I want a small personal microcentrifuge that sits on each bench, so people stop queuing for the shared one. One load should take at least ten 1.5 or 2 ml tubes and two 8-strips of PCR tubes together, and 0.5 ml tubes now and then. The tubes are given: 1.5/2 ml has a 10.8 mm body, 13 mm rim, is up to 40 mm long and 3.5 g full. Strips are 6.0 mm at the shoulder, rim 7, pitch 9, 21 long, 3.5 g full. 0.5 ml is 7.9 body, rim 10, 30 long. I need 8,000 g or more at the tips of the big tubes and the strips, within a minute of starting.

Shut, it must fit in 240 mm deep, 200 wide and 150 high, and weigh under 1.7 kg. It runs on 100 to 240 V with an ordinary IEC C13 lead, at 5 to 40 °C. People wear gloves, have one hand free and balance by eye, so a 0.1 g mismatch mustn't make it walk. Opening it should take under 10 N and not push it along the bench. The lid must then stay up by itself, and with it shut you should see whether things have stopped. Whatever holds the samples has to come out without tools for washing and 70% ethanol. If every tube leaks, the electrics stay dry.

Safety is IEC 61010-2-020: no running with the lid open, no opening while it spins, and the pieces stay inside if something breaks. Someone will lean on the lid or tug at it, say 50 N either way. After a power cut they must get their samples back without taking it apart. We'll sell 10,000 a year, and it has to cost us under 90 euros to build.

# The design

## What 8,000 g asks for

Tube tips at about 57 mm radius need √(8,000 / (1.118×10⁻⁵ × 5.7)) ≈ 11,200 rpm, so top speed is 12,000 rpm (1,257 rad/s). A full 2 ml tube, with its mass centred about 43 mm out, then pulls 0.0035 × 0.043 × 1,257² ≈ 240 N. A 0.1 g mismatch there gives 6.8 N, turning 200 times a second, on a machine that weighs 15 N. These two forces shape the rotor and its suspension.

## Main choices

| Question | Option | Outcome |
|---|---|---|
| Where the strips go | Outside the tubes, at the same height | To clear the tubes by as much, the strips move 11 mm out; their ends sweep about 74 mm, and the width grows to the 200 mm limit |
| | **On rails above the tubes** | Everything sweeps within 65 mm |
| Rotor | Milled aluminium | 44 slanted seats to cut in each, and about twice the mass; dearer |
| | **Moulded glass-filled nylon** | One mould and a short drilling step |
| Motor mounting | Rigid | The 6.8 N goes straight into the feet |
| | **Three gel bushes** | The rotor can turn about its own mass centre at speed |
| Lid lock | Solenoid powered while running | A power cut frees the lid above a spinning rotor |
| | **Latching solenoid** | Stays locked without current |
| Rotor fixing | Central nut | A separate piece to lose or leave loose |
| | **Two sprung tabs** | Pinch and lift |

## One rotor for tubes and strips

Twelve tube seats lie at 30 mm radius and 45°, 15.5 mm apart, which leaves about 2 mm between the capped tubes' 13 mm rims. Twelve places also balance in pairs or threes. Four rails carry 32 strip seats at 9 mm pitch, and the rotor is 97 mm square.

The dish is 3.5 mm thick. Below it, barrels carry each tube to 9.5 mm under its rim and join into one ring, which resists the dish being pulled oval by a part load. Tube bores are 11.0 mm, strip bores 6.1 mm. Adapters take the 0.5 ml tubes.

## Off by hand, never by itself

The rotor sits on a 30° brass cone turned in one chucking with the shaft's bore, so it runs true. Two acetal tabs, 1.8 mm thick, pass through it and drive it as keys. Their barbs slope at 30° and are held bent by 0.3 mm, so they wedge the rotor onto the cone. Spin throws them outward and tightens the grip.

## Living with loads balanced by eye

Motor, plate and rotor hang together on the bushes, with about 2 mm of room round the hub for wobble during run-up. The control board, drawn here without its parts, carries an accelerometer that cuts the drive on a bad load; at what level is to be found by trials.

A 4 mm steel plate in the base adds about 470 g: π(73² − 23²) × 4 mm³ of steel, less small holes. The release takes about 5.4 N at full press. With rubber friction of 0.5, the 1.5 kg machine resists 7.4 N; without the plate it would resist 5.1 N and slide. The plate also takes the mains earth.

## A lid that waits for the rotor

The smoked lid is meant to show the rotor. A tongue at its front drops through a slot, and a spring-loaded zinc latch bites 2.3 mm into the tongue's window. Two separate checks guard the run:

- A magnet in the rim works a Hall switch under the shoulder. While that reads open, the motor's transistor is held off.
- The solenoid's 4 mm bolt enters 3 mm into the latch, behind a wall that blocks it unless the latch is fully forward. Only then does the bolt close a switch in the motor's supply.

After a power cut, a cord under the base draws the bolt. Hanging free, it would let anyone open the lid above a coasting rotor. So its loop lies in a 3 mm deep well in the base, round a screw and under an 11 mm washer, and takes a screwdriver to reach. The lid opens to 96°, where its weight has passed the hinge and holds it against a stop.

## Spills and cooling air

The motor's opening has a collar 17.5 mm above the bowl's floor, under the hub's closed flange. All tubes together hold about 30 ml, some 4 mm deep in the bowl. The rotor draws air through slots in the base, past the motor, and out under the hinge.

## Setting it with gloves

A 31 mm ring turns round a fixed display. Twelve degrees make a step, and a touch on the window swaps speed and time or starts the run.

## Pieces and how they are made

Ten thousand a year pays for moulds, so shapes are kept to straight pulls where possible.

| Piece | Material | Process | What it asks |
|---|---|---|---|
| Housing | PC-ABS V0 | injection moulding | 2.3 mm wall; slides for knob, inlet, hinge |
| Base | ABS V0 | injection moulding | ribs and vents along the pull |
| Lid | PC | injection moulding | 2.5 mm wall; tongue below the rim, so no lifter |
| Rotor | PA6-GF30 | injection moulding, drilling | strip seats open below; tube bores cored, then drilled |
| Hub | acetal | moulded round insert | slides for the barbs |
| Hub insert | brass C360 | turning | bore and cone in one chucking |
| Release button | acetal | injection moulding | draft |
| Latch | zinc | die casting | parted down its middle |
| Latch guide | ABS V0 | injection moulding | rounded corners, runners |
| Knob ring, display carrier | ABS | injection moulding | draft, even walls |
| Tube adapters | PP medical | injection moulding | straight bore |
| Window | PET | die cutting | flat |
| Motor plate | galvanised steel DX51D | stamping | holes clear of edges |
| Chassis plate | mild steel S235 | stamping, tapping, zinc plating | flat |
| Lid spring; latch spring | stainless 301; 304 | wire forming | preload |
| Control and panel boards | FR4 | etched and assembled | clear screw heads |

Bought in: a brushed 12 V motor, a 45 W supply, a fused C14 inlet with switch, solenoid, lock switch, encoder, display, sensor, magnet, gel bushes, hinge pin, feet and screws. Speed is read from the motor's back EMF, which saves a speed sensor.

## Building it

1. Fit the knob and display to the housing.
2. From below, hang the drive, then add button, latch unit, lid sensor and control board. Snap in the inlet.
3. Fit plate, supply and feet to the base, plug in the leads, thread the cord through the base and close it with four screws. With the bolt drawn in, tie the cord's loop so that 5 mm of slack is left, or the bolt can't spring out its 4 mm. Lay the loop in its well and shut that with washer and screw.
4. From above, fit the hub and its set screw, then the rotor.
5. Pin the lid while it stands upright, with its spring slack.

## Check against the brief

- **Capacity:** met; twelve tubes and four strips, where ten and two are asked, with adapters for 0.5 ml.
- **8,000 g:** met by geometry if 12,000 rpm is held: 9,100 g at the big tubes, 9,000 at the middle strip tubes and 10,300 at the end ones. The 0.5 ml tubes see about 7,900. Speed may fall only 5% short, and warm magnets make back EMF read low, so that the rotor runs too fast: a correction has to be worked out. Whether 2 ml tubes of 3.5 g bear full speed is to be tested.
- **Within a minute:** to be tested; estimated 35 s. Full speed should take nearly all of the motor's 30 W, which is little reserve; run-up must be worked out again with the thicker rotor, and a stronger motor chosen if it needs one.
- **Size and mass:** met; 215 × 180 × 135 mm without the lead, of 240 × 200 × 150, and 1.5 kg of 1.7, which leaves 0.2 for the board's undrawn parts and the changes listed at the end.
- **Mains and lead:** met; the supply takes 100 to 240 V and the C14 inlet a C13 lead. **5 to 40 °C:** to be tested.
- **0.1 g mismatch:** to be tested. The suspension's resonance, estimated at 2,600 to 3,900 rpm, lies inside the working range and relies on the gel's damping; if that is too weak, the bushes must change.
- **Opening under 10 N:** met by calculation, 5.4 N. **No sliding:** to be tested on real benches.
- **Lid stays up:** met; its weight passes the hinge at 68°, and the stop is at 96°. **Rotor visible:** the lid is smoked and the rotor black, so the tint is to be tried on a sample.
- **Gloves, one hand:** the lid pops up when the button is pressed, so one hand can open it; the touch film is to be tested with gloves.
- **Rotor out without tools:** met, but it takes both hands: one pinches the tabs, the other lifts. The brief leaves one hand free: may washing take two? **Ethanol:** to be tested.
- **Leaks:** met for liquid lying in the bowl, 4 mm deep against a 17.5 mm collar; spray at speed is to be tested.
- **Interlock:** missed. Both checks are built in, but with the lid wide open the latch is forward too, so only the Hall switch then prevents a run. A second switch in the motor's supply, worked by the tongue in its slot, must back it up; how to mount it there, clear of the latch and of drips through the slot, has to be worked out. Against opening while it spins, the bolt blocks the latch; but back EMF fades as the rotor slows, so how standstill is proved before the bolt is drawn has to be worked out. Conformity is then to be tested.
- **Containment:** to be tested; no burst has been proved. First its energy must be set against the lid's 2.5 mm wall, latch and hinge.
- **50 N on the lid:** to be tested.
- **Samples after a power cut:** the cord draws the bolt, once one screw under the base is out. Does that count as taking it apart? The buyer has yet to say. The cord would also work while the rotor coasts, so the instructions say wait. Words alone won't do, which is why the cord's loop is shut in behind that screw.
- **90 euros:** not costed; parts and moulds must be priced before release. The moulded rotor, brushed motor, missing speed sensor and straight-pull moulds serve it.

The rotor is the other weak spot. The worst balanced part load is estimated at 34 MPa at a barrel's lip, against about 90 MPa yield, but weld lines behind the strip seats may leave a margin of only 1.7. It needs an overspeed test. Repeated starts can halve the strength of glass-filled nylon, which leaves a margin of 1.3 at the barrel's lip and less than 1 at the weld lines. So a life of repeated starts is missed: 1.7 / 2 = 0.85, and the stress at the weld lines must fall by 15% only to reach 1. The wall behind the strip seats must grow thicker, at some cost in run-up time; how much has to be worked out, and the whole rotor must then pass a start-stop test. Tubes of 2 ml filled with dense liquid may yield at full speed, so the instructions set them a lower one, perhaps below 8,000 g; the tubes' test must give it. If tubes of 3.5 g do, the barrels must hold them further down; how far has to be worked out.

Still missing from the model that follows:

- The tongue's switch, a proof of standstill and the rotor's thicker wall: no release without them.
- Longer barrels: they hold up release only if the tubes fail their test.
- A stronger motor or other bushes: likewise, only if run-up or damping falls short.

design.py (build123d, millimetres) builds the pieces and their assembly, and ends with product, the parts list, where each made piece names the folder of its shop programs. Its other words: bodies: what moves as one, the first standing still; joins: how the copies of a body hold; joints: a tree, each at 0 in the pose drawn; after: joints that move first; holds_by: the pair that keeps a setting, or hand, or load; loose: taken away before the rest moves; stops: copies that meet at the end of a range; loops: pins that close a linkage; followers: pushed along until they touch; springs: their two ends; cables: drawn only; order: each copy with the way it comes from, and how far; show: about six seconds of the product at work; comes_out: pulls right out; tube: a soft hose that may be pinched shut; limbs: a latch, tab or flap that bends as part of its piece; yearly: how many are made in a year; spec: the ratings, loads, sizes and flows of such a product. Part 1 of 2:

FILE: design.py
"""Palm microcentrifuge, 12,000 rpm: 12 microtubes and 4 PCR strips in one snap-on rotor."""
import functools
import math

from build123d import *


# Housing. Bearings are in degrees from the front (-y) toward +x.
WALL, DRAFT = 2.3, 0.6
CORNER = 1.2  # radius of the inside corners
SKIRT_Z, SKIRT_X, SKIRT_Y = 7, 90, 96  # the oval lower edge
LEAN_X, LEAN_Y = 3, 9
WAVE_Z, WAVE_TILT, CREST, CREST_W = 56, 3.5, 21.5, 28  # the shoulder that the lid shuts on
BEVEL = 2.5
COLLAR_R, COLLAR_Z = 78, 81
BOWL_R, BOWL_Z = 70, 56
TOWER_R, TOWER_Z, THROAT_R = 37.5, 71.5, 17.5
REAR_X, REAR_Y, DECK_Z, PANEL = 31, 101.5, 59, 2  # flat back for the inlet
UPRIGHT_X, UPRIGHT_Y, UPRIGHT_Z = 20, 89, 70.5
INLET_Z, INLET_CUT = 30, (27.5, 47.5)
BOSS_D, PILOT, CLEAR = 6.5, 2.3, 3.2  # for 2.9 tapping screws
POST_R, POST_Z = 81, 44

# Lid and hinge
DOME = [(85.4, 56), (83.8, 74), (81.8, 86), (77.5, 99), (71.5, 109), (64.5, 116.5), (52.5, 124.5), (39, 129.8), (20, 133.8), (0, 135)]
LID_WALL, LID_OPEN = 2.5, 96
PIN_Y, PIN_Z, PIN_D, PIN_L, PIN_HOLE, KNURL_L = 95, 66, 3, 60, 3.05, 10
HOOD_X, HOOD_R, HOOD_Z, CHEEK = 19.5, 6.5, 73, 3.5
TAIL, STOP_Y, STOP_Z = 12.5, 97.4, 51.5  # the hood's tail stops the open lid flat against a step in the back
TONGUE_Y, TONGUE_Z, TONGUE_W, TONGUE_T = -79.7, 64, 13, 2.5  # in place of a lug inside the rim, which needs a lifter in the mould
CATCH_Z, CATCH_H, NOSE_Z, BITE, RAMP = 68, 5, 68.4, 2.3, 55
HEAD_W, HEAD_Z = 11, 77.5  # the collar's window, whose roof keeps the latch's head down
SENSOR_AT, MAGNET_R, MAGNET_D, MAGNET_L = -61, 82.5, 2, 4
HALL_D, HALL_L, HALL_Z, SOCKET_Z = 4, 14, 56.4, 49  # it reads shut below 2 to 4 mm of lift, where the latch is either caught or cammed back
OUTLET_W, OUTLET_H = 24, 2  # the rotor draws cooling air past the motor and blows it out under the hood
TORSION_WIRE, TORSION_R, TORSION_TURNS, TORSION_PITCH, TORSION_PRELOAD = 1.3, 2.6, 8, 1.7, 50
LID_LEG, DECK_LEG, DECK_LEG_DROP = 8, 9.7, 25

# Release button, latch and lock
BUTTON_Z, BUTTON_H, BUTTON_ARCH, BUTTON_SWEEP = 57.5, 6, 28, 34
BUTTON_FRONT, BUTTON_BACK, STROKE, PLAY = -92.5, -83, 3, 0.2
LATCH_W, PEG_D, PEG_L = 7, 3, 2.4
GUIDE_Z, GUIDE_T, GUIDE_FRONT, GUIDE_BACK, KEEL_Z = 41, 2, -78, -43, 52.5
GUIDE_CORNER = 0.8
GUIDE_SCREWS = [(-11, -61), (10.5, -50)]
SPRING_D, SPRING_WIRE, SPRING_L, SPRING_Z = 5.5, 0.5, 12, 46.7
LOCK_X, LOCK_Y, LOCK_AXIS, LOCK_HOLES, LOCK_STROKE = 26, -64, 6.3, 10, 4
BOLT_D, BOLT_GAP, BOLT_COLLAR, BOLT_TAIL = 4, 0.3, 15.5, 19
CORD_EYE, CORD_EYE_D, CORD_HOLE, CORD_HOLE_D = (51, LOCK_Y), 2.6, (52.8, -61.2), 1.6  # after a power cut, a cord under the base draws the bolt
CORD_SCREW, CORD_WELL_R, CORD_WELL_H = (55, -58), 4.9, 3  # the cord's loop lies round this screw, in a well that a washer shuts
SWITCH_T, SWITCH_PINS, SWITCH_HOLES = 6.4, (-8, 0.8, 8), [(-4.75, 0, 2.9), (4.75, 0, 2.9)]
LEVER_X, LEVER_Z, LEVER_L, LEVER_PRESSED = -8.6, 10.5, 26, 2.1  # it switches at 5 degrees, with the bolt 1.7 in the latch and 1.3 to go; the bolt's weak spring can't harm it at its stop

# Knob, measured forward from the floor of its cup
KNOB_Y, KNOB_Z, KNOB_L, CUP_L = -89.5, 31, 18, 10.5
RING_R, RING_BORE_R, CUP_R, WINDOW_R, WINDOW_T = 15.5, 14.3, 14.2, 12.8, 1
RING_CORNER = 0.8
STANDOFF, PANEL_BOARD_T, PANEL_BOARD_R = 1.5, 1, 13.5
STEMS, PLUG_AT = [(-3, 0), (3, 0)], (0, -8)
LEAD_AT, LEAD_SLOT = (0, 4.2), (5, 2.2)  # passes the display's flat lead, 3 wide with a bare end
ENCODER_D, ENCODER_SHOULDER, TRAY_R, TRAY_Z, TRAY_T, DISPLAY = 15, 7, 13.8, 14.5, 1.7, (17, 15, 2.3)
ENCODER_PINS, ENCODER_LUGS, ENCODER_HOLE = [(-2.5, 10), (0, 10), (2.5, 10)], [(-8, -6.5), (8, -6.5)], 1.2

# Base and electrics
BASE_Z, RIB_R, RIB_INSET = 6, 4.2, 8
RIBS = [360 / 32 * (k + 0.5) for k in range(32)]
POSTS = [RIBS[k] for k in (4, 11, 20, 27)]  # a screw stands in place of these ribs
FOOT_D, FOOT_R, FEET = 28, 60, (41, 139, 221, 319)
CHASSIS_R, CHASSIS_T, CHASSIS_HOLE = 73, 4, 46  # ballast and earth plate
CHASSIS_SCREWS, EARTH, CLIP, CLIP_REACH = [(0, -55), (-52, 12), (48, 12)], (-12, 45), (38, 52), 10.5
SUPPLY_X, SUPPLY_Z, SUPPLY_PITCH = 50.5, 18.5, (44.5, 69.9)
BOARD_Z, BOARD_T, BOARD_R, BOARD_BOX = 36.5, 1.6, 84, (-26, -44.5, 38)
BOARD_SCREWS = [(-31, -39), (-56, -25), (-52, 32), (-31, 32)]  # on the board, which hangs with its parts and plugs toward the base
PLUGS = {"supply": (-41.5, 32), "motor": (-31, 19), "lock": (-39.5, -39), "switch": (-54, -39), "lid": (-62, 32),
         "display": (-31, -7), "encoder": (-31, -24)}

# The inlet's two-pole switch; depths are measured in from the rocker's pivot
ROCKER_Y, ROCKER_Z, ROCKER_TILT, ROCKER_STEM, PIVOT_D, PIVOT_L = 14, 2, 9, 11, 1.2, 14.6
POLES, POLE_L, POLE_W, POLE_DEPTH, POLE_TAB = (-3.5, 3.5), 16, 5, 22, 4  # live and neutral, each in a chamber of its own
PLUNGER_D, BALL_R, CLICK_WIRE, CLICK_FREE, CLICK_L = 3, 1, 0.3, 10, 6
FULCRUM, BLADE_W, BLADE_T, BLADE_TILT, CONTACT_X, CONTACT_D = 18, 4.6, 0.8, 20, 6, 2.5  # the contacts open by 3

# Drive
MOTOR_D, MOTOR_L, MOTOR_BOSS, MOTOR_SCREWS, MOTOR_TABS, TABS_L = 35.8, 50, 13, [(-12.5, 0), (12.5, 0)], [(-11.8, 0), (11.8, 0)], 6
SHAFT_D, SHAFT_L, SHAFT_FLAT = 3.175, 18, 1.2
PLATE_R, PLATE_T, MOUNT_R, MOUNT_HOLE, MOUNT_BORE = 33.5, 1.5, 25.5, 10, 7
MOUNT_ABOVE, MOUNT_BELOW, MOUNT_FREE = 2, 5, 1.15  # the gel's flanges as fitted, and how much thicker they are when free

# Hub and rotor, measured up from the rotor's underside
SEAT_Z, TUBE_ANGLE = 79, 45
INSERT_D, INSERT_Z, INSERT_BORE, INSERT_PILOT, GROOVE_Z, GROOVE_W, SET_SCREW_Z = 10, -7.5, 3.19, 2.6, -3.2, 2, 1.5
CONE_Z, CONE_H, CONE_ANGLE = 3.5, 8, 15  # the brass cone that centres and carries the rotor
FLANGE_R, FLANGE_Z, FLANGE_T, DRIP_Z, HUB_R = 23.5, -0.5, 2.7, -5, 8
TAB_X, TAB_T, TAB_W, TAB_H, TAB_TAPER, TAB_BEND = 9.4, 1.8, 7.6, 18.5, 3, 6.2
BARB, BARB_SLOPE, BARB_PRELOAD, LIP_Z = 1.2, 30, 0.3, 11.8  # the sloping barbs wedge the rotor onto the cone, the more so at speed
SLEEVE_R, SLEEVE_H, VENT_D, CUFF_R, CUFF_T = 7.2, 13.5, 5, 15.2, 2.2
ROTOR_T, LAND_Z, ROTOR_HALF, RAIL_HALF, ROTOR_H, BAND_Z = 3.5, 17.5, 48.5, 42.5, 27.5, 18
BAND_BEVEL, NOTCH_R, VALLEY_R = 3, 2, 7  # the strips' bores leave square through a bevel under the rails, and the rails meet in radii
TUBES, TUBE_R, TUBE_Z, TUBE_BORE, TUBE_LEAD, TUBE_DEPTH = 12, 30, 11, 11, 0.5, 15  # 1.5 and 2 ml tubes; drilled in a jig in place of slanted core pins
BARREL_R, BARREL_L, BARREL_T, BARREL_ROOT = 41.5, 9.5, 2.2, 3  # the barrels carry the tubes' overhang, and form one ring that keeps a part-loaded dish round
POCKET_R, POCKET, RELIEF_R, RELIEF = 35, (7, 3.4), 36.5, (8, 1.6)  # these core the ring out between the bores and over each
CORED_D, CORED_W, CORED_WEB = 10.6, 9.4, 2  # the two blind pockets that the drill joins
STRIP_R, STRIP_Z, STRIP_BORE, STRIP_LEAD, STRIP_PITCH, STRIP_T = 41.5, 22, 6.1, 0.15, 9, 3.5  # 0.2 ml PCR strips of 8, which hang by their rims
STRIP_RING, STRIP_ARCH, STRIP_DEPTH = 1.4, 6.2, 12  # a strip's tube passes a whole ring, and leans on an arch below it
ADAPTER_D, ADAPTER_BORE, ADAPTER_L, ADAPTER_RIM, ADAPTER_RIM_T, ADAPTED = 10.8, 8.1, 16, 13, 1.2, (3, 9)  # for 0.5 ml tubes; two are in use

UP, DOWN = (Align.CENTER, Align.CENTER, Align.MIN), (Align.CENTER, Align.CENTER, Align.MAX)
BASE_TOP = BASE_Z + WALL
CHASSIS_TOP = BASE_TOP + CHASSIS_T
MOTOR_Z = TOWER_Z - WALL - MOUNT_ABOVE - PLATE_T
MOUNT_Z = MOTOR_Z - MOUNT_BELOW
BOLT_Z = GUIDE_Z + LOCK_AXIS
LEVER_RISE = LEVER_L * math.sin(math.radians(LEVER_PRESSED))
LEVER_SLOPE = math.degrees(math.asin((LEVER_RISE + LOCK_STROKE) / LEVER_L))
INSERT_L, INSERT_DEPTH = CONE_Z + CONE_H - INSERT_Z, MOTOR_Z + SHAFT_L - SEAT_Z - INSERT_Z  # the shaft bottoms in the bore
ENCODER_Z = STANDOFF + PANEL_BOARD_T
RING_Z = CUP_L + 0.3
TORSION_WIND = 360 * TORSION_TURNS + 180 - DECK_LEG_DROP
TORSION_L = TORSION_WIND / 360 * TORSION_PITCH
PLUNGER_REACH, BLADE_REACH = [FULCRUM * math.sin(math.radians(a)) / math.sin(math.radians(ROCKER_TILT + BLADE_TILT)) for a in (BLADE_TILT, ROCKER_TILT)]


def tan(degrees):
    return math.tan(math.radians(degrees))


def oval(bearing, x, y, z=0):
    return Vector(x * math.sin(math.radians(bearing)), -y * math.cos(math.radians(bearing)), z)


def wave(bearing):
    return WAVE_Z - WAVE_TILT * math.cos(math.radians(bearing)) + CREST / (1 + (bearing / CREST_W) ** 2)


KNOB = Plane((0, KNOB_Y, KNOB_Z), x_dir=(1, 0, 0), z_dir=(0, -1, 0))
BUTTON = Plane((0, BUTTON_BACK, BUTTON_Z), x_dir=(1, 0, 0), z_dir=(0, -1, 0))
INLET = Plane((0, REAR_Y - (INLET_Z - SKIRT_Z) * tan(1), INLET_Z), x_dir=(0, -tan(1), 1), z_dir=(0, 1, tan(1)))
ROCKER = INLET.location * Pos(0, ROCKER_Y, ROCKER_Z)
ROCKER_OFF = ROCKER * Rot(0, -ROCKER_TILT, 0)
HINGE = Plane((0, PIN_Y, PIN_Z), x_dir=(0, 1, 0), z_dir=(1, 0, 0))
SENSOR = Rot(0, 0, SENSOR_AT) * Pos(0, -MAGNET_R)
MAGNET = SENSOR * Pos(0, 0, wave(SENSOR_AT) + PLAY)
SWITCH = Plane((LOCK_X + BOLT_COLLAR - LOCK_STROKE - LEVER_RISE - LEVER_Z - 0.15, LOCK_Y + 1.1 + LEVER_X + LEVER_L, BOLT_Z), x_dir=(0, -1, 0), z_dir=(1, 0, 0)).location
SWITCH_SCREWS = [Pos((SWITCH * Pos(p)).position) for p in SWITCH_HOLES]
BOARD = Pos(0, 0, BOARD_Z) * Rot(180, 0, 0)
BOARD_BOSSES = [Pos(x, -y) for x, y in BOARD_SCREWS]
ROTOR = Pos(0, 0, SEAT_Z)
POST_PLACES = [Pos(oval(a, POST_R, POST_R)) for a in POSTS]
MOUNTS = [Pos(oval(a, MOUNT_R, MOUNT_R)) for a in (60, 180, 300)]
SUPPLY_SCREWS = [Pos(SUPPLY_X, 0) * p for p in GridLocations(*SUPPLY_PITCH, 2, 2)]
TUBE_SEATS = [Rot(0, 0, 360 / TUBES * k) * Pos(TUBE_R, 0, TUBE_Z) * Rot(0, -TUBE_ANGLE, 0) for k in range(TUBES)]
LARGE_SEATS, SMALL_SEATS = [seat for k, seat in enumerate(TUBE_SEATS) if k not in ADAPTED], [TUBE_SEATS[k] for k in ADAPTED]
STRIP_SEATS = [Rot(0, 0, 90 * k) * Pos(STRIP_R, 0, STRIP_Z) * Rot(0, -TUBE_ANGLE, 0) for k in range(4)]
STRIP_ROW = list(GridLocations(0, STRIP_PITCH, 1, 8))
STRIP_BORES = [seat * place for seat in STRIP_SEATS for place in STRIP_ROW]
ROTOR_PARTING = Plane.XY.offset(BAND_Z + BAND_BEVEL)
SHUT_OFF = Plane(Pos(0, 0, -STRIP_LEAD - STRIP_RING / 2) * Plane.YZ.rotated((0, TUBE_ANGLE + 3, 0)).location)  # where the mould's halves meet in a strip's bore


def turned(*points):
    """A solid of revolution about z through the points (r, z); (r, z, radius) rounds that corner."""
    with BuildPart() as body:
        with BuildSketch(Plane.XZ) as profile:
            Polygon(*[p[:2] for p in points], align=None)
            for r, z, radius in [p for p in points if len(p) == 3]:
                fillet(profile.vertices().sort_by_distance((r, z, 0))[0], radius)
        revolve()
    return body.part


def block(x0, x1, y0, y1, z0, z1, draft=0):
    """A box that narrows by its draft from z0 toward z1."""
    with BuildPart() as body:
        with BuildSketch(Plane.XY.offset(z0)), Locations(((x0 + x1) / 2, (y0 + y1) / 2)):
            Rectangle(x1 - x0, y1 - y0)
        extrude(amount=z1 - z0, taper=draft)
    return body.part


def level(body, z):
    """The edges that lie flat at a height."""
    return body.edges().filter_by(lambda edge: all(abs((edge @ t).Z - z) < 0.001 for t in (0, 0.3, 1)))


def edge_near(body, point):
    return min(body.edges(), key=lambda edge: edge.distance_to(point))


def frustum(sides, half0, z0, half1, z1):
    with BuildPart() as body:
        for half, z in ((half0, z0), (half1, z1)):
            with BuildSketch(Plane.XY.offset(z)):
                RegularPolygon(half, sides, major_radius=False, rotation=180 / sides)
        loft(ruled=True)
    return body.part


def ringed(*rings):
    """A ruled solid through closed rings, each a function from the bearing to a point."""
    curves = [Edge.make_spline([ring(7.5 * k - 180) for k in range(48)], periodic=True, parameters=list(range(49))) for ring in rings]
    return Solid.make_loft([Wire([c]) for c in curves], ruled=True)


def skirt(inset, bottom):
    """The leaning oval wall with its wavy shoulder, bevelled outside and rounded inside."""
    def wall(a, z):
        return oval(a, SKIRT_X - inset - (z - SKIRT_Z) * tan(LEAN_X), SKIRT_Y - inset - (z - SKIRT_Z) * tan(LEAN_Y), z)

    def edge(a):
        (r0, z0), (r1, z1) = DOME[:2]
        r = r0 + (r1 - r0) * (wave(a) - z0) / (z1 - z0)
        return oval(a, r, r, wave(a))

    brow = [lambda a: wall(a, wave(a) - inset)] if inset else [lambda a: wall(a, wave(a) - BEVEL), edge]
    body = ringed(lambda a: wall(a, bottom), *brow, lambda a: oval(a, 74, 74, wave(a) - inset), lambda a: oval(a, 73, 73, POST_Z + 2))
    return body.fillet(CORNER + 0.6, [edge_near(body, brow[0](90))]) if inset else body


def bowl(inset):
    """Motor tower, bowl and collar."""
    top, floor, tower, lip = COLLAR_Z - inset, BOWL_Z - inset, TOWER_Z - inset, CORNER if inset else 1
    return turned((0, tower), (TOWER_R - inset, tower, 6 - inset), (TOWER_R + 1 - inset, floor, 2 + inset),
                  (BOWL_R - 2 + inset, floor, 10 + inset), (BOWL_R + inset, top, lip), (COLLAR_R - inset, top, lip),
                  (COLLAR_R - inset + (top - POST_Z) * tan(3), POST_Z), (0, POST_Z))


def back(inset, bottom):
    """The flat back with its deck, the lid's stop and the two hinge uprights."""
    x, y = REAR_X - inset + (SKIRT_Z - bottom) * tan(1), REAR_Y - inset + (SKIRT_Z - bottom) * tan(1)
    with BuildPart() as body:
        add(block(-x, x, 72.5, y, bottom, UPRIGHT_Z - inset, 1))
        add(block(-50, 50, 60, UPRIGHT_Y + inset, DECK_Z - inset, 80, -1), mode=Mode.SUBTRACT)
        fillet(body.edges().filter_by(Axis.X).group_by(Axis.Z)[-1], 3 - inset)
        add(block(-UPRIGHT_X - inset, UPRIGHT_X + inset, 60, 110, DECK_Z - inset, 80, -1), mode=Mode.SUBTRACT)
        step = (DECK_Z - STOP_Z) * tan(1)
        add(block(-UPRIGHT_X - inset + step, UPRIGHT_X + inset - step, STOP_Y - inset + step, 110, STOP_Z - inset, DECK_Z - inset, -1), mode=Mode.SUBTRACT)
        if inset:
            fillet(body.edges().filter_by(lambda edge: edge.center().Z > SKIRT_Z and edge.center().Y > COLLAR_R), CORNER - 0.3)
    return body.part


def arch(height):
    """The outline of the release button."""
    with BuildSketch() as outline:
        with BuildLine():
            line = CenterArc((0, -BUTTON_ARCH), BUTTON_ARCH, 90 - BUTTON_SWEEP / 2, BUTTON_SWEEP)
        SlotArc(line, height)
    return outline.sketch


def front_openings():
    """The knob's cup with its holes, and the button's slot."""
    with BuildPart() as cup:
        add(turned((0, 0), (CUP_R, 0, CORNER), (CUP_R + 0.2, CUP_L + 1), (0, CUP_L + 1)))
        with BuildSketch():
            SlotCenterToCenter(6, 4.6)
            with PolarLocations(CUP_R - 0.5, 4, 45):  # these bear the panel board's rim
                Circle(1.3)
        extrude(amount=STANDOFF, mode=Mode.SUBTRACT)
        with Locations(*STEMS):
            Cylinder(1.2, 8)
        with BuildSketch(), Locations(LEAD_AT):
            SlotOverall(*LEAD_SLOT)
        extrude(amount=-4)
        with Locations(PLUG_AT):
            Box(9, 6.5, 8)
    with BuildPart() as slot:
        extrude(arch(BUTTON_H + 3 * PLAY), 10)
    return [KNOB.location * cup.part, BUTTON.location * slot.part]


def latch_slots():
    """At the crest of the shoulder, from which spills run away: the slot that guides the lid's tongue, and the collar's window."""
    x, under = TONGUE_W / 2 + 0.5, wave(0) - WALL - 1
    return block(-x, x, TONGUE_Y - TONGUE_T - 0.4, TONGUE_Y + 0.6, under, wave(0) + 0.5, 3) + block(-HEAD_W / 2, HEAD_W / 2, TONGUE_Y, -73.3, under, HEAD_Z, 3)


def inlet_opening(reach=5):
    with BuildPart() as opening:
        with BuildSketch(Plane(INLET.offset(-PANEL - 1.5).origin, x_dir=(0, 0, 1), z_dir=(0, 1, 0))):
            RectangleRounded(*INLET_CUT, 2)
        extrude(amount=reach)
    return opening.part


def pilot(d, depth):
    """A cored blind hole, from its mouth upward."""
    return turned((0, 0), (d / 2 + 0.05, 0), (d / 2 + 0.05 - depth * tan(DRAFT), depth), (0, depth))


@functools.cache
def make_housing():
    floor, ceiling, shoulder = BOWL_Z - 0.4, TOWER_Z - WALL, wave(SENSOR_AT)
    bosses = [(p, POST_Z, shoulder - 0.3) for p in POST_PLACES]
    bosses += [(Pos(p), GUIDE_Z, floor) for p in GUIDE_SCREWS] + [(p, BOARD_Z, floor) for p in BOARD_BOSSES]
    with BuildPart() as fittings:
        add(KNOB.location * turned((0, -3), (RING_R + 2.3, -3), (RING_R + 0.3, CUP_L), (0, CUP_L)))  # the knob's boss
        split(bisect_by=Plane(KNOB.offset(-2).origin, z_dir=(0, -1, tan(DRAFT))))
        add(turned((0, ceiling + 1), (THROAT_R + 4, ceiling + 1), (THROAT_R + 4, TOWER_Z), (THROAT_R + 2, TOWER_Z, CORNER), (THROAT_R + 1.8, TOWER_Z + 2), (0, TOWER_Z + 2)))  # keeps spills out
        for place, z, top in bosses:
            add(place * turned((0, z), (BOSS_D / 2 - 0.2, z), (BOSS_D / 2, top), (0, top)))
        with Locations(*[p * Pos(0, 0, MOUNT_Z) for p in MOUNTS]):  # sleeves through the gel mounts
            Cone(MOUNT_BORE / 2 - 0.07, MOUNT_BORE / 2, ceiling + 1 - MOUNT_Z, align=UP)
        add(block(-0.8, 0.8, -63, GUIDE_BACK - 1, KEEL_Z, floor, -DRAFT))  # keeps the latch down
        add(SENSOR * block(-3.3, 3.3, -4, 3.3, SOCKET_Z, shoulder - 1.8, -DRAFT))  # holds the lid sensor under the closed shoulder
    with BuildPart() as holes:
        with Locations((0, 0, ceiling - 1)):
            Cone(THROAT_R, THROAT_R + 0.1, 6, align=UP)
        for place, z, top in bosses + [(p, MOUNT_Z, TOWER_Z + 0.5) for p in MOUNTS]:
            add(place * Pos(0, 0, z) * pilot(PILOT, top - z - 1.7))
        with Locations(HINGE):
            Cylinder(PIN_HOLE / 2, 2 * REAR_X)
        add(SENSOR * Pos(0, 0, SOCKET_Z) * pilot(HALL_D + PLAY, HALL_Z - SOCKET_Z))
        add([*front_openings(), latch_slots(), inlet_opening()])
    with BuildPart() as housing:
        add([skirt(0, SKIRT_Z), bowl(0)])
        fillet(edge_near(housing, oval(45, COLLAR_R, COLLAR_R, wave(45))), CORNER)
        add(back(0, SKIRT_Z))
        fillet(housing.edges(Select.NEW).filter_by(lambda edge: abs(edge.center().X) > REAR_X - 1.5 and SKIRT_Z + 1 < edge.center().Z < DECK_Z - 0.1), CORNER)
        add([skirt(WALL, 0), bowl(WALL), back(PANEL, 0)], mode=Mode.SUBTRACT)
        add(fittings.part)
        fillet(edge_near(housing, (0, KNOB_Y, KNOB_Z + RING_R + 2)), CORNER)
        add(holes.part, mode=Mode.SUBTRACT)
    return housing.part


def dome(inset):
    with BuildPart() as body:
        with BuildSketch(Plane.XZ):
            with BuildLine(mode=Mode.PRIVATE):
                skin = Spline(*DOME, tangents=((-tan(4.5), 1), (-1, 0)))
            points = [skin @ (k / 16) + (skin % (k / 16)).rotate(Axis.Z, 90) * inset for k in range(17)]
            with BuildLine():
                Spline(*points, tangents=(skin % 0, skin % 1))
                Polyline(points[-1], (0, points[0].Y), points[0])
            make_face()
        revolve()
    return body.part.rotate(Axis.Z, 90)


def below_rim(r, lift=0):
    return ringed(lambda a: oval(a, r, r, 30), lambda a: oval(a, r, r, wave(a) + lift),
                  lambda a: oval(a, 70, 70, wave(a) + lift), lambda a: oval(a, 69, 69, 45))


def tail_face(reach):
    """How high above the pin the tail's underside lies, so far behind the pin."""
    stop = Vector(STOP_Y - PIN_Y, DECK_Z - PIN_Z).rotate(Axis.Z, LID_OPEN)
    return stop.Y + (reach - stop.X) * tan(LID_OPEN + 1 - 90)


def hood_relief(grow=0):
    """What is taken off the hood's lower back, so that it can turn above the deck."""
    r, end = HOOD_R - grow, TAIL + 1
    with BuildPart() as relief:
        with BuildSketch(HINGE):
            with BuildLine():
                Polyline((0, -r), (0, -20), (end, -20), (end, tail_face(end) + grow), (r + 0.17, tail_face(r + 0.17) + grow), (r, 0))
                RadiusArc((r, 0), (0, -r), r)
            make_face()
        extrude(amount=HOOD_X + 5, both=True)
    return relief.part


def catch_window(reach=5):
    """The window in the tongue; the latch's nose bears on its sill."""
    with BuildPart() as window:
        with BuildSketch(Plane.XZ.offset(-TONGUE_Y - 1)), Locations((0, CATCH_Z + CATCH_H / 2)):
            RectangleRounded(LATCH_W + 1.2, CATCH_H, 0.5)
        extrude(amount=reach)
    return window.part


def tongue():
    """It runs out in the dome's wall, and its tip leads into the shoulder's slot."""
    front, root, lead = TONGUE_Y - TONGUE_T, 85, TONGUE_Z + 1.2
    with BuildPart() as body:
        with BuildSketch(Plane.YZ):
            Polygon((front + 0.9, TONGUE_Z), (TONGUE_Y - 0.8, TONGUE_Z), (TONGUE_Y, lead), (TONGUE_Y + 0.2, root), (front + 1.5, root),
                    (front, wave(0) + 1), (front + 0.1, lead), align=None)
        extrude(amount=TONGUE_W, both=True)
        with BuildSketch(Plane.XZ) as outline:
            Polygon((-TONGUE_W / 2 + 0.2, TONGUE_Z), (TONGUE_W / 2 - 0.2, TONGUE_Z), (TONGUE_W / 2 + 0.2, root), (-TONGUE_W / 2 - 0.2, root), align=None)
            fillet(outline.vertices().group_by(Axis.Y)[0], 2)
        extrude(amount=-front + 1, mode=Mode.INTERSECT)
        add(catch_window(), mode=Mode.SUBTRACT)
    return body.part


@functools.cache
def make_lid():
    inner, under, pocket_top = HOOD_X - CHEEK, PIN_Z + TORSION_R + TORSION_WIRE / 2, MAGNET.position.Z + MAGNET_L
    with BuildPart() as pocket:  # room for the spring
        add(block(-inner, inner, 70, 110, 50, under, 1))
        add(turned((0, 49), (DOME[0][0] - 0.4, 49), (DOME[0][0], HOOD_Z), (0, HOOD_Z)), mode=Mode.SUBTRACT)
    with BuildPart() as hood:
        add(block(-HOOD_X - 0.1, HOOD_X + 0.1, 70, PIN_Y + TAIL + 0.2, DECK_Z, HOOD_Z, 1))
        fillet(hood.edges().group_by(Axis.Y)[-2], 8)
        fillet([e for e in hood.edges().group_by(Axis.Z)[-1] if e.center().Y > 71], 1.5)
        add([pocket.part, hood_relief()], mode=Mode.SUBTRACT)
        with Locations(HINGE):
            Cylinder(PIN_D / 2 + 0.1, 2 * REAR_X, mode=Mode.SUBTRACT)
    with BuildPart() as rib:  # takes the magnet, and runs out in the wall
        add(SENSOR * turned((0, 55), (2, 55), (2.3, 83), (0, 83)))
        add(turned((0, 55), (MAGNET_R + 1.5, 55), (MAGNET_R - 1.5, 83), (0, 83)), mode=Mode.INTERSECT)
    with BuildPart() as lid:
        add([dome(0), hood.part])
        add([dome(LID_WALL), block(-OUTLET_W / 2, OUTLET_W / 2, 78, 88, 55, wave(180) + OUTLET_H, 1)], mode=Mode.SUBTRACT)
        add(rib.part)
        add([below_rim(110), SENSOR * Pos(0, 0, pocket_top - 6) * pilot(MAGNET_D + 0.1, 6)], mode=Mode.SUBTRACT)
        add(tongue())
    return lid.part


def make_lid_spring():
    """About the hinge's axis; x points to the rear."""
    with BuildPart() as spring:
        Cylinder(TORSION_R + TORSION_WIRE / 2, TORSION_L + TORSION_WIRE)
        Cylinder(TORSION_R - TORSION_WIRE / 2, TORSION_L + TORSION_WIRE, mode=Mode.SUBTRACT)
        for side, turn, leg in ((1, 0, LID_LEG), (-1, DECK_LEG_DROP, DECK_LEG)):
            with Locations(Rot(0, 0, turn) * Pos(0, side * TORSION_R, side * TORSION_L / 2) * Rot(0, -90, 0)):
                Cylinder(TORSION_WIRE / 2 - 0.01, leg, align=UP)
    return spring.part


def make_release_button():
    length, socket = BUTTON_BACK - BUTTON_FRONT, (PEG_D + PLAY) / 2
    with BuildPart() as button:
        extrude(arch(BUTTON_H + 0.1), length, taper=DRAFT)
        with Locations(Pos(0, 0, length - 30) * Rot(90, 0, 0)):  # the face bows forward
            Cylinder(30, 20, mode=Mode.INTERSECT)
        fillet(button.faces().sort_by(Axis.Z)[-1].edges(), 0.8)
        extrude(arch(BUTTON_H + 2.5), 1.4, taper=2)  # the flange keeps it on the latch's peg
        add(turned((0, 0), (socket + 0.3, 0), (socket, 0.5), (socket, length - 3.2), (0, length - 3.2)), mode=Mode.SUBTRACT)
        with BuildSketch():
            add(arch(2.4))
            Rectangle(PEG_D + 3, 10, mode=Mode.SUBTRACT)
        extrude(amount=length - 3.2, taper=1, mode=Mode.SUBTRACT)
    return button.part


def make_latch():
    low, high, top, tip = GUIDE_Z, KEEL_Z - PLAY, HEAD_Z - 0.3, TONGUE_Y - BITE
    tail, seat, arm, step = GUIDE_BACK - STROKE, GUIDE_BACK - SPRING_L, TONGUE_Y + 4, TONGUE_Z - 1
    with BuildPart() as latch:
        with BuildSketch(Plane.YZ) as profile:
            Polygon((GUIDE_FRONT, low), (tail, low), (tail, high), (arm + 5.5, high), (arm, step + 2), (arm, top), (arm - 1.8, top),
                    (arm - 1.8, NOSE_Z + 0.4 + (arm - 1.8 - tip) * tan(RAMP)), (tip, NOSE_Z + 0.4), (tip, NOSE_Z), (arm - 3, NOSE_Z), (arm - 3, step),
                    (BUTTON_BACK, step), (BUTTON_BACK, high - 3), (GUIDE_FRONT, high - 3), align=None)
            for corner in ((arm + 5.5, high), (arm - 3, NOSE_Z), (arm - 3, step), (GUIDE_FRONT, high - 3)):
                fillet(profile.vertices().sort_by_distance((*corner, 0))[0], 0.5)
            with BuildSketch(mode=Mode.SUBTRACT) as hollow:  # leaves a strut
                Polygon((BUTTON_BACK + 3, high), (arm + 2.5, high), (arm - 1, step - 2.5), (BUTTON_BACK + 3, step - 2.5), align=None)
                fillet(hollow.vertices(), 0.8)
            lock = LOCK_Y - BOLT_D / 2 - BOLT_GAP  # the bolt enters behind this wall, and only with the latch right forward
            for y0, y1 in ((GUIDE_FRONT + 2.5, lock - 3), (lock, seat - 2.5), (seat, tail + 1)):
                with Locations(((y0 + y1) / 2, SPRING_Z)):
                    RectangleRounded(y1 - y0, 6.6, 0.5, mode=Mode.SUBTRACT)
        extrude(amount=LATCH_W / 2, both=True, taper=1.5)
        with Locations(BUTTON):
            Cylinder(PEG_D / 2, 2 * PEG_L)
        with Locations(Pos(0, seat - 1, SPRING_Z) * Rot(-90, 0, 0)):
            Cone(1.9, 1.6, 5, align=UP)
    return latch.part


def make_latch_guide():
    x, top, slot, end = LATCH_W / 2 + PLAY, KEEL_Z - 1, (BOLT_D + PLAY) / 2, CORD_EYE[0] + 4
    with BuildPart() as channel:
        add(block(-x, x, GUIDE_FRONT, GUIDE_BACK, GUIDE_Z - GUIDE_CORNER + 0.1, top, -DRAFT))
        fillet(channel.edges().group_by(Axis.Z)[0], GUIDE_CORNER)
    with BuildPart() as guide:
        with BuildSketch(Plane.XY.offset(GUIDE_Z - GUIDE_T)) as floor:
            Polygon((-x - 3, GUIDE_FRONT - 3), (x + 3, GUIDE_FRONT - 3), (LOCK_X + 11, LOCK_Y - 9), (end, LOCK_Y - 3), (end, LOCK_Y + 4),
                    (LOCK_X + 7, GUIDE_BACK + 7), (-x - 3, GUIDE_BACK + 7), (-16, LOCK_Y + 8), (-16, LOCK_Y - 2), align=None)
            fillet(floor.vertices(), 2)
            with Locations(*GUIDE_SCREWS):
                Circle(CLEAR / 2, mode=Mode.SUBTRACT)
            with Locations((LOCK_X, LOCK_Y)), GridLocations(LOCK_HOLES, 0, 2, 1):
                Circle(1.2, mode=Mode.SUBTRACT)
        extrude(amount=GUIDE_T)
        with BuildSketch(Plane.XY.offset(GUIDE_Z)), Locations((0, (GUIDE_FRONT + GUIDE_BACK) / 2)):
            RectangleRounded(2 * (x + GUIDE_T), GUIDE_BACK - GUIDE_FRONT + 2 * GUIDE_T, GUIDE_T)
        extrude(amount=top - GUIDE_Z, taper=DRAFT)
        fillet(edge_near(guide, (x + GUIDE_T, LOCK_Y, GUIDE_Z)), GUIDE_CORNER)
        add(channel.part, mode=Mode.SUBTRACT)
        with GridLocations(3.8, 0, 2, 1):  # two runners lift the latch clear of the round corners, and its seam and gate clear of the floor
            add(block(-0.7, 0.7, GUIDE_FRONT - 1, GUIDE_BACK + 1, GUIDE_Z - 1, GUIDE_Z, 3))
        add(block(-x - 3, x + 3, GUIDE_FRONT - 4, GUIDE_FRONT + 1, SPRING_Z, top, -1), mode=Mode.SUBTRACT)
        add(block(0, x + 3, LOCK_Y - slot, LOCK_Y + slot, BOLT_Z - slot - PLAY, top, -1), mode=Mode.SUBTRACT)  # backs the bolt
        with Locations((LOCK_X, LOCK_Y)), GridLocations(0, 13.4, 1, 2):  # these line the solenoid up with the slot
            add(block(-9, 9, -0.6, 0.6, GUIDE_Z, GUIDE_Z + 1.5, DRAFT))
        posts = [(Pos(p.position.X, p.position.Y), 1.8, BOLT_Z - SWITCH_T / 2) for p in SWITCH_SCREWS] + [(Pos(CORD_EYE), CORD_EYE_D, BOLT_Z - 0.5)]
        for place, d, height in posts:
            add(place * turned((0, GUIDE_Z), (d / 2 + 1.7, GUIDE_Z), (d / 2 + 1.6, height), (0, height)))
            add(place * Pos(0, 0, height) * Rot(180, 0, 0) * pilot(d, height - GUIDE_Z + GUIDE_T), mode=Mode.SUBTRACT)
    return guide.part


def make_latch_spring():
    return turned((SPRING_D / 2 - SPRING_WIRE, 0), (SPRING_D / 2, 0), (SPRING_D / 2, SPRING_L), (SPRING_D / 2 - SPRING_WIRE, SPRING_L))


def make_knob_ring():
    bore = (ENCODER_D + PLAY) / 2  # keyed, and shut in between the encoder's shoulder and the display carrier
    with BuildPart() as ring:
        add(turned((bore, ENCODER_SHOULDER), (bore + 1.5, ENCODER_SHOULDER), (bore + 1.6, RING_Z, RING_CORNER), (RING_R + 0.2, RING_Z), (RING_R, KNOB_L, 0.4),
                   (RING_BORE_R + 0.1, KNOB_L), (RING_BORE_R, RING_Z + 1.5, RING_CORNER), (bore, RING_Z + 1.5)))
        add(block(-0.9, 0.9, bore - 0.7, bore + 0.5, ENCODER_SHOULDER, RING_Z + 1.5))  # key
    return ring.part


def make_display_carrier():
    ledge, floor, x, y = KNOB_L - WINDOW_T, TRAY_Z + 0.8, DISPLAY[0] / 2 + 0.1, DISPLAY[1] / 2 + 0.1
    with BuildPart() as carrier:
        add(turned((0, TRAY_Z - TRAY_T), (TRAY_R, TRAY_Z - TRAY_T), (TRAY_R - 0.05, KNOB_L), (WINDOW_R + 0.1, KNOB_L), (WINDOW_R + 0.1, ledge),
                   (WINDOW_R - 1, ledge), (WINDOW_R - 1.05, floor), (0, floor)))
        add(block(-x, x, -y, y, TRAY_Z, floor, -DRAFT), mode=Mode.SUBTRACT)  # sets the display square
        with Locations(*[(*p, ENCODER_Z) for p in STEMS]):
            Cone(2.25, 2.4, TRAY_Z - 1 - ENCODER_Z, align=UP)
            add(pilot(1.8, TRAY_Z - TRAY_T - ENCODER_Z), mode=Mode.SUBTRACT)
        with BuildSketch(Plane.XY.offset(TRAY_Z)), Locations(LEAD_AT):
            SlotOverall(*LEAD_SLOT)
        extrude(amount=-TRAY_T, mode=Mode.SUBTRACT)
    return carrier.part


def make_window():
    with BuildPart() as window:
        Cylinder(WINDOW_R, WINDOW_T, align=UP)
    return window.part


def panel_outline():
    with BuildSketch() as outline:
        Circle(PANEL_BOARD_R)
        with Locations(*STEMS):
            Circle(1.2, mode=Mode.SUBTRACT)
        with Locations(LEAD_AT):
            SlotOverall(*LEAD_SLOT, mode=Mode.SUBTRACT)
    return outline.sketch


def make_panel_board():
    with BuildPart() as board:
        extrude(panel_outline(), PANEL_BOARD_T)
        with Locations(*ENCODER_PINS, *ENCODER_LUGS):
            Hole(ENCODER_HOLE / 2, PANEL_BOARD_T)
    return board.part


def board_outline():
    x, y0, y1 = BOARD_BOX
    with BuildSketch() as outline:
        Circle(BOARD_R)
        with Locations((x, y0)):
            Rectangle(100, y1 - y0, align=(Align.MAX, Align.MIN), mode=Mode.INTERSECT)
    return outline.sketch


def make_control_board():
    with BuildPart() as board:
        extrude(board_outline(), BOARD_T)
        with Locations(*BOARD_SCREWS):
            Hole(CLEAR / 2, BOARD_T)
    return board.part


@functools.cache
def rib(radius, length):
    """Half a round-ended bar under the base, from the origin along x."""
    with BuildPart() as body:
        with BuildSketch(), Locations((length / 2, 0)):
            SlotCenterToCenter(length, 2 * radius)
            split(bisect_by=Plane.ZX, keep=Keep.BOTTOM)
        revolve(axis=Axis.X, revolution_arc=180)
    return Pos(0, 0, BASE_Z) * body.part


@functools.cache
def make_base():
    inset, bearings = WALL + 0.6, [a for a in RIBS if a not in POSTS]
    ribs = [(Pos(oval(a, SKIRT_X - RIB_INSET, SKIRT_Y - RIB_INSET)) * Rot(0, 0, a + 90), 14 if min(abs(a - f) for f in FEET) > 15 else 0.5) for a in bearings]
    vents = [Pos(oval(a + RIBS[0], SKIRT_X - 10, SKIRT_Y - 13)) * Rot(0, 0, a + RIBS[0] + 90) for a in bearings if a + 2 * RIBS[0] not in POSTS]
    vents = [v for v in vents if min((v.position - p.position).length for p in SUPPLY_SCREWS) > BOSS_D]
    with BuildPart() as base:
        with BuildSketch(Plane.XY.offset(BASE_Z)):
            Ellipse(SKIRT_X - inset, SKIRT_Y - inset)
            Rectangle(2 * (REAR_X - inset), REAR_Y - inset, align=(Align.CENTER, Align.MIN))
            with Locations(*vents, *PolarLocations(16, 12)):
                SlotOverall(10, 2, mode=Mode.SUBTRACT)
            for length in {n for _, n in ribs}:  # the ribs are hollow, and short beside the feet
                with Locations(*[place * Pos(length / 2, 0) for place, n in ribs if n == length]):
                    SlotCenterToCenter(length, RIB_R, mode=Mode.SUBTRACT)
            with Locations(*CHASSIS_SCREWS):
                Circle(2.25, mode=Mode.SUBTRACT)
        extrude(amount=WALL)
        with Locations((*EARTH, BASE_TOP), (*CLIP, BASE_TOP)):  # room under the screws' tips
            Hole(2.5, 1.2)
        add([place * rib(RIB_R, length) for place, length in ribs])
        add([place * rib(RIB_R / 2, length) for place, length in ribs], mode=Mode.SUBTRACT)
        with Locations(*POST_PLACES):
            add(turned((0, BASE_TOP), (5.5, BASE_TOP), (4.9, POST_Z), (0, POST_Z)))
            add(turned((0, BASE_Z), (3.7, BASE_Z), (3.2, POST_Z - 2), (CLEAR / 2, POST_Z - 2), (CLEAR / 2, POST_Z), (0, POST_Z)), mode=Mode.SUBTRACT)
        roof = BASE_Z + CORD_WELL_H
        with Locations(CORD_SCREW):  # the well for the cord's loop, with the screw's boss on its roof
            add(turned((0, BASE_TOP), (CORD_WELL_R + 1.3, BASE_TOP), (CORD_WELL_R + 1.2, roof + WALL), (2.9, roof + WALL), (2.8, roof + 7.7), (0, roof + 7.7)))
            add(turned((0, BASE_Z), (CORD_WELL_R, BASE_Z), (CORD_WELL_R - 0.05, roof), (0, roof)), mode=Mode.SUBTRACT)
            add(Pos(0, 0, roof) * pilot(PILOT, 6.2), mode=Mode.SUBTRACT)
        with Locations((*CORD_HOLE, roof - 0.1)):
            Cylinder(CORD_HOLE_D / 2, WALL + 0.5, align=UP, mode=Mode.SUBTRACT)
        with Locations(*[p * Pos(0, 0, BASE_TOP) for p in SUPPLY_SCREWS]):
            Cone(BOSS_D / 2, BOSS_D / 2 - 0.2, SUPPLY_Z - BASE_TOP, align=UP)
            add(Pos(0, 0, SUPPLY_Z - BASE_TOP) * Rot(180, 0, 0) * pilot(PILOT, SUPPLY_Z - BASE_TOP), mode=Mode.SUBTRACT)
    return base.part


CHASSIS_TAPS = [*CHASSIS_SCREWS, EARTH, CLIP]
CHASSIS_HOLES = [((0, 0), CHASSIS_HOLE)] + [(tuple(p.position)[:2], BOSS_D + 2) for p in SUPPLY_SCREWS if p.position.X < SUPPLY_X]


def make_chassis_plate():
    with BuildPart() as plate:
        with BuildSketch():
            Circle(CHASSIS_R)
            for at, d in CHASSIS_HOLES + [(p, 4) for p in CHASSIS_TAPS]:
                with Locations(at):
                    Circle(d / 2, mode=Mode.SUBTRACT)
        extrude(amount=CHASSIS_T)
    return plate.part


PLATE_HOLES = [((0, 0), MOTOR_BOSS + 0.1)] + [(p, 3.4) for p in MOTOR_SCREWS] + [(tuple(p.position)[:2], MOUNT_HOLE) for p in MOUNTS]


def make_motor_plate():
    with BuildPart() as plate:
        with BuildSketch():
            Circle(PLATE_R)
            for at, d in PLATE_HOLES:
                with Locations(at):
                    Circle(d / 2, mode=Mode.SUBTRACT)
        extrude(amount=PLATE_T)
    return plate.part


def insert_blank():
    """The insert from outside: its groove and knurl key it in the hub, and its cone stands bare."""
    r, top = INSERT_D / 2, CONE_Z + CONE_H
    return turned((0, INSERT_Z), (r - 0.3, INSERT_Z), (r, INSERT_Z + 0.3), (r, GROOVE_Z), (r - 0.8, GROOVE_Z), (r - 0.8, GROOVE_Z + GROOVE_W),
                  (r, GROOVE_Z + GROOVE_W), (r, CONE_Z), (r - CONE_H * tan(CONE_ANGLE), top), (0, top))


def make_hub_insert():
    r, pilot_r, floor = INSERT_BORE / 2, INSERT_PILOT / 2, INSERT_Z + INSERT_DEPTH
    with BuildPart() as insert:
        add(insert_blank())
        add(turned((0, INSERT_Z), (r + 0.3, INSERT_Z), (r, INSERT_Z + 0.3), (r, floor), (pilot_r, floor), (pilot_r, floor + 0.8), (0, floor + 1.6)), mode=Mode.SUBTRACT)
        with Locations(Pos(0, 0, SET_SCREW_Z) * Rot(90, 0, 0)):  # M3
            Cylinder(1.5, INSERT_D, align=UP, mode=Mode.SUBTRACT)
    return insert.part


def make_hub():
    out, root, under = TAB_X + TAB_T, FLANGE_Z - 1, FLANGE_Z - FLANGE_T
    barb = LIP_Z - (BARB_PRELOAD + 0.1) * tan(BARB_SLOPE)
    tip = barb + BARB * tan(BARB_SLOPE)
    with BuildPart() as tabs:  # keys and catches at once, drawn as moulded: the seated rotor holds them bent by the preload
        with BuildSketch(Plane.XZ):
            Polygon((TAB_X, root), (out, root), (out, barb), (out + BARB, tip), (out + BARB, tip + 0.2), (out - 0.1, tip + 2.8),
                    (out - 0.4, TAB_H), (TAB_X + 0.2, TAB_H), align=None)
            mirror(about=Plane.YZ)
        extrude(amount=TAB_W, both=True)
        add(block(-15, 15, -TAB_W / 2, TAB_W / 2, root, TAB_H, TAB_TAPER), mode=Mode.INTERSECT)
    with BuildPart() as hub:  # an umbrella without openings over the motor's throat
        add(turned((0, INSERT_Z + 1), (HUB_R - 0.2, INSERT_Z + 1), (HUB_R, under, 1), (FLANGE_R - 2, under), (FLANGE_R - 1.8, DRIP_Z), (FLANGE_R, DRIP_Z),
                   (FLANGE_R - 0.1, FLANGE_Z - 0.6), (INSERT_D / 2, FLANGE_Z), (0, FLANGE_Z)))
        add(tabs.part)
        add(insert_blank(), mode=Mode.SUBTRACT)
    return hub.part


def hub_rooms():
    """What the rotor leaves free from below: the seat on the cone, and a window under each lip that clears the barb until the last 3 mm."""
    r, top, lip = INSERT_D / 2, CONE_Z + CONE_H + 0.5, TAB_X + TAB_T + 0.1
    seat = turned((0, 0), (r + 0.6, 0), (r + 0.25, 0.5), (r + 0.2, CONE_Z - 0.2 / tan(CONE_ANGLE)), (r - (top - CONE_Z) * tan(CONE_ANGLE), top), (0, top))
    with BuildPart() as window:
        with BuildSketch(Plane.XZ):
            Polygon((SLEEVE_R, 0), (lip + BARB + 0.3, 0), (lip + BARB + 0.2, LIP_Z - 2.3), (lip, LIP_Z - 0.2), (TAB_X + 0.5, LIP_Z - 0.2),
                    (TAB_X, ROTOR_T + 1.2), (SLEEVE_R + 0.2, ROTOR_T + 1.2), align=None)
        extrude(amount=TAB_W, both=True)
        add(block(0, 15, -TAB_W / 2 - 0.1, TAB_W / 2 + 0.1, 0, LIP_Z, TAB_TAPER), mode=Mode.INTERSECT)
    return [seat, window.part, Rot(0, 0, 180) * window.part]


def seat_bore(d, lead, length):
    """From its lead-in downward."""
    return turned((0, lead), (d / 2 + 2.1 * lead, lead), (d / 2, -lead), (d / 2, -length), (0, -length))

def open_arch(d, start, end, plane, lift=0):
    """What the mould's core can make of a slanted bore: round on top and open underneath, outside a nearly upright plane."""
    with BuildPart() as room:
        with BuildSketch(Plane.XY.offset(-end)):
            with BuildLine():
                arc = ThreePointArc([Vector(lift, 0) + Vector(d / 2, 0).rotate(Axis.Z, a) for a in (-88.5, 0, 88.5)])
                legs = [PolarLine(arc @ 1, d + lift, 178.5), PolarLine(arc @ 0, d + lift, 181.5)]
                Line(legs[0] @ 1, legs[1] @ 1)
            make_face()
        extrude(amount=end - start)
        split(bisect_by=plane)
    return room.part


@functools.cache
def rotor_blank():
    """A dish of twelve faces for the tubes and four rails for the strips, all square to their seats."""
    ring, rail, land, lip = TUBE_R - TUBE_Z, STRIP_R - STRIP_Z, LAND_Z - ROTOR_T, TAB_X + TAB_T + 0.1
    under_ring, under_rail, bevel = ring + ROTOR_T * math.sqrt(2), rail + STRIP_T * math.sqrt(2), ROTOR_HALF - BAND_BEVEL - BAND_Z
    with BuildPart() as pair:
        with BuildSketch(ROTOR_PARTING):
            RectangleRounded(2 * ROTOR_HALF, 2 * RAIL_HALF, 3.5)
        extrude(amount=ROTOR_H - BAND_Z - BAND_BEVEL, taper=1)
    with BuildPart() as rails:  # their round ends leave a notch at each corner
        add([pair.part, Rot(0, 0, 90) * pair.part])
        fillet([edge_near(rails, (x * RAIL_HALF, y * RAIL_HALF, STRIP_Z)) for x in (-1, 1) for y in (-1, 1)], NOTCH_R)
        mirror(about=ROTOR_PARTING)
        fillet(level(rails, ROTOR_H), 1)
        add(frustum(4, bevel + BAND_Z, BAND_Z, bevel + ROTOR_H, ROTOR_H), mode=Mode.INTERSECT)
    with BuildPart() as slopes:
        add(frustum(4, rail + LAND_Z, LAND_Z, rail + ROTOR_H, ROTOR_H))
        fillet(slopes.edges().group_by(Axis.Z)[1], VALLEY_R)
    foot, groove = TUBE_R - TUBE_Z + BARREL_L * math.sqrt(2), TUBE_R + TUBE_Z - (TUBE_BORE / 2 + BARREL_T) * math.sqrt(2)
    with BuildPart() as barrels:
        with BuildSketch():
            Circle(BARREL_R)
            with PolarLocations(POCKET_R, TUBES, 180 / TUBES):
                SlotOverall(*POCKET, mode=Mode.SUBTRACT)
            with PolarLocations(RELIEF_R, TUBES):
                SlotOverall(*RELIEF, rotation=90, mode=Mode.SUBTRACT)
        extrude(amount=BAND_Z, taper=-DRAFT)
        add(frustum(TUBES, foot, 0, foot + BAND_Z, BAND_Z), mode=Mode.INTERSECT)
        add(frustum(TUBES, groove, 0, groove - BAND_Z, BAND_Z), mode=Mode.SUBTRACT)
    with BuildPart() as coring:  # keeps the barrel's walls even, and leaves no weld line round its mouth
        Cylinder(CORED_D / 2, TUBE_DEPTH)
        split(bisect_by=Plane((0, 0, 0), z_dir=SHUT_OFF.z_dir), keep=Keep.BOTTOM)
        add(open_arch(CORED_W, CORED_WEB, TUBE_DEPTH, Plane(SHUT_OFF.z_dir * CORED_WEB, z_dir=SHUT_OFF.z_dir), (CORED_D - CORED_W) / 2))
    with BuildPart() as catch:
        with BuildSketch(Plane.XZ):
            Polygon((lip, ROTOR_T), (CUFF_R - 1, ROTOR_T), (CUFF_R - 1, LIP_Z + 0.7), (lip + 0.7 / tan(BARB_SLOPE), LIP_Z + 0.7), (lip, LIP_Z), align=None)
        extrude(amount=TAB_W / 2 - 0.7, both=True)
    with BuildPart() as rotor:
        add([rails.part, frustum(TUBES, under_ring, 0, under_ring + land, land), frustum(4, under_rail + land, land, under_rail + BAND_Z, BAND_Z)])
        add(barrels.part)
        fillet(level(rotor, (groove - under_ring) / 2), BARREL_ROOT)
        add(frustum(TUBES, ring + ROTOR_T, ROTOR_T, ring + LAND_Z, LAND_Z), mode=Mode.SUBTRACT)
        add(slopes.part, mode=Mode.SUBTRACT)
        add(turned((0, 0), (SLEEVE_R + 0.05, 0), (SLEEVE_R - 0.2, SLEEVE_H, 1), (0, SLEEVE_H)))
        add(turned((CUFF_R - CUFF_T - 0.15, 0), (CUFF_R + 0.15, 0), (CUFF_R, LIP_Z + 1), (CUFF_R - CUFF_T, LIP_Z + 1)))
        fillet(level(rotor, ROTOR_T) + level(rotor, LAND_Z).sort_by(SortBy.LENGTH)[-4:], ROTOR_T / 2)
        with PolarLocations(0, 2):
            add(catch.part)
        add(hub_rooms(), mode=Mode.SUBTRACT)
        with Locations(*TUBE_SEATS):
            add(coring.part, mode=Mode.SUBTRACT)
        with Locations(*STRIP_BORES):
            add(seat_bore(STRIP_BORE, STRIP_LEAD, STRIP_DEPTH / 2) + open_arch(STRIP_ARCH, STRIP_LEAD + STRIP_RING, STRIP_DEPTH, SHUT_OFF), mode=Mode.SUBTRACT)
    return rotor.part


def make_rotor():
    with BuildPart() as rotor:
        add(rotor_blank())
        Cylinder(VENT_D / 2, ROTOR_H, align=UP, mode=Mode.SUBTRACT)  # where the sprue stood
        with Locations(*TUBE_SEATS):
            add(seat_bore(TUBE_BORE, TUBE_LEAD, TUBE_DEPTH), mode=Mode.SUBTRACT)
    return rotor.part


def make_tube_adapter():
    r, bore = ADAPTER_D / 2, ADAPTER_BORE / 2
    return turned((bore - 0.08, -ADAPTER_L), (r - 0.4, -ADAPTER_L), (r, 1 - ADAPTER_L), (r, 0), (ADAPTER_RIM / 2, 0), (ADAPTER_RIM / 2, ADAPTER_RIM_T),
                  (bore + 0.6, ADAPTER_RIM_T), (bore + 0.07, ADAPTER_RIM_T - 0.5))


# Bought parts
def make_microtube():
    """1.5 ml: 10.8 under the rim, rim 13 x 1.2, 39 long."""
    with BuildPart() as tube:
        add(turned((0, 2.4), (6.5, 2.4, 0.5), (6.5, 0), (5.4, 0), (5.3, -20), (1.9, -37.8, 1.8), (0, -37.8)))
        add(turned((0, 1.4), (4.6, 1.4), (4.5, -20), (1.2, -36.8), (0, -36.8)), mode=Mode.SUBTRACT)
        add([block(6, 9.3, -1.8, 1.8, 0.5, 2.2), block(-8, -5, -2.8, 2.8, 1.3, 2.2)])  # hinge and lip
    return tube.part


def make_small_tube():
    """0.5 ml: 7.9 under the rim, rim 10, 30 long."""
    with BuildPart() as tube:
        add(turned((0, 2), (5, 2, 0.5), (5, 0), (3.95, 0), (3.9, -15), (1.5, -28, 1.4), (0, -28)))
        add(turned((0, 1.2), (3.3, 1.2), (3.2, -15), (0.9, -27.2), (0, -27.2)), mode=Mode.SUBTRACT)
        add([block(4.5, 7.5, -1.5, 1.5, 0.4, 1.8), block(-6.3, -4, -2.2, 2.2, 1, 1.8)])  # hinge and lip
    return tube.part
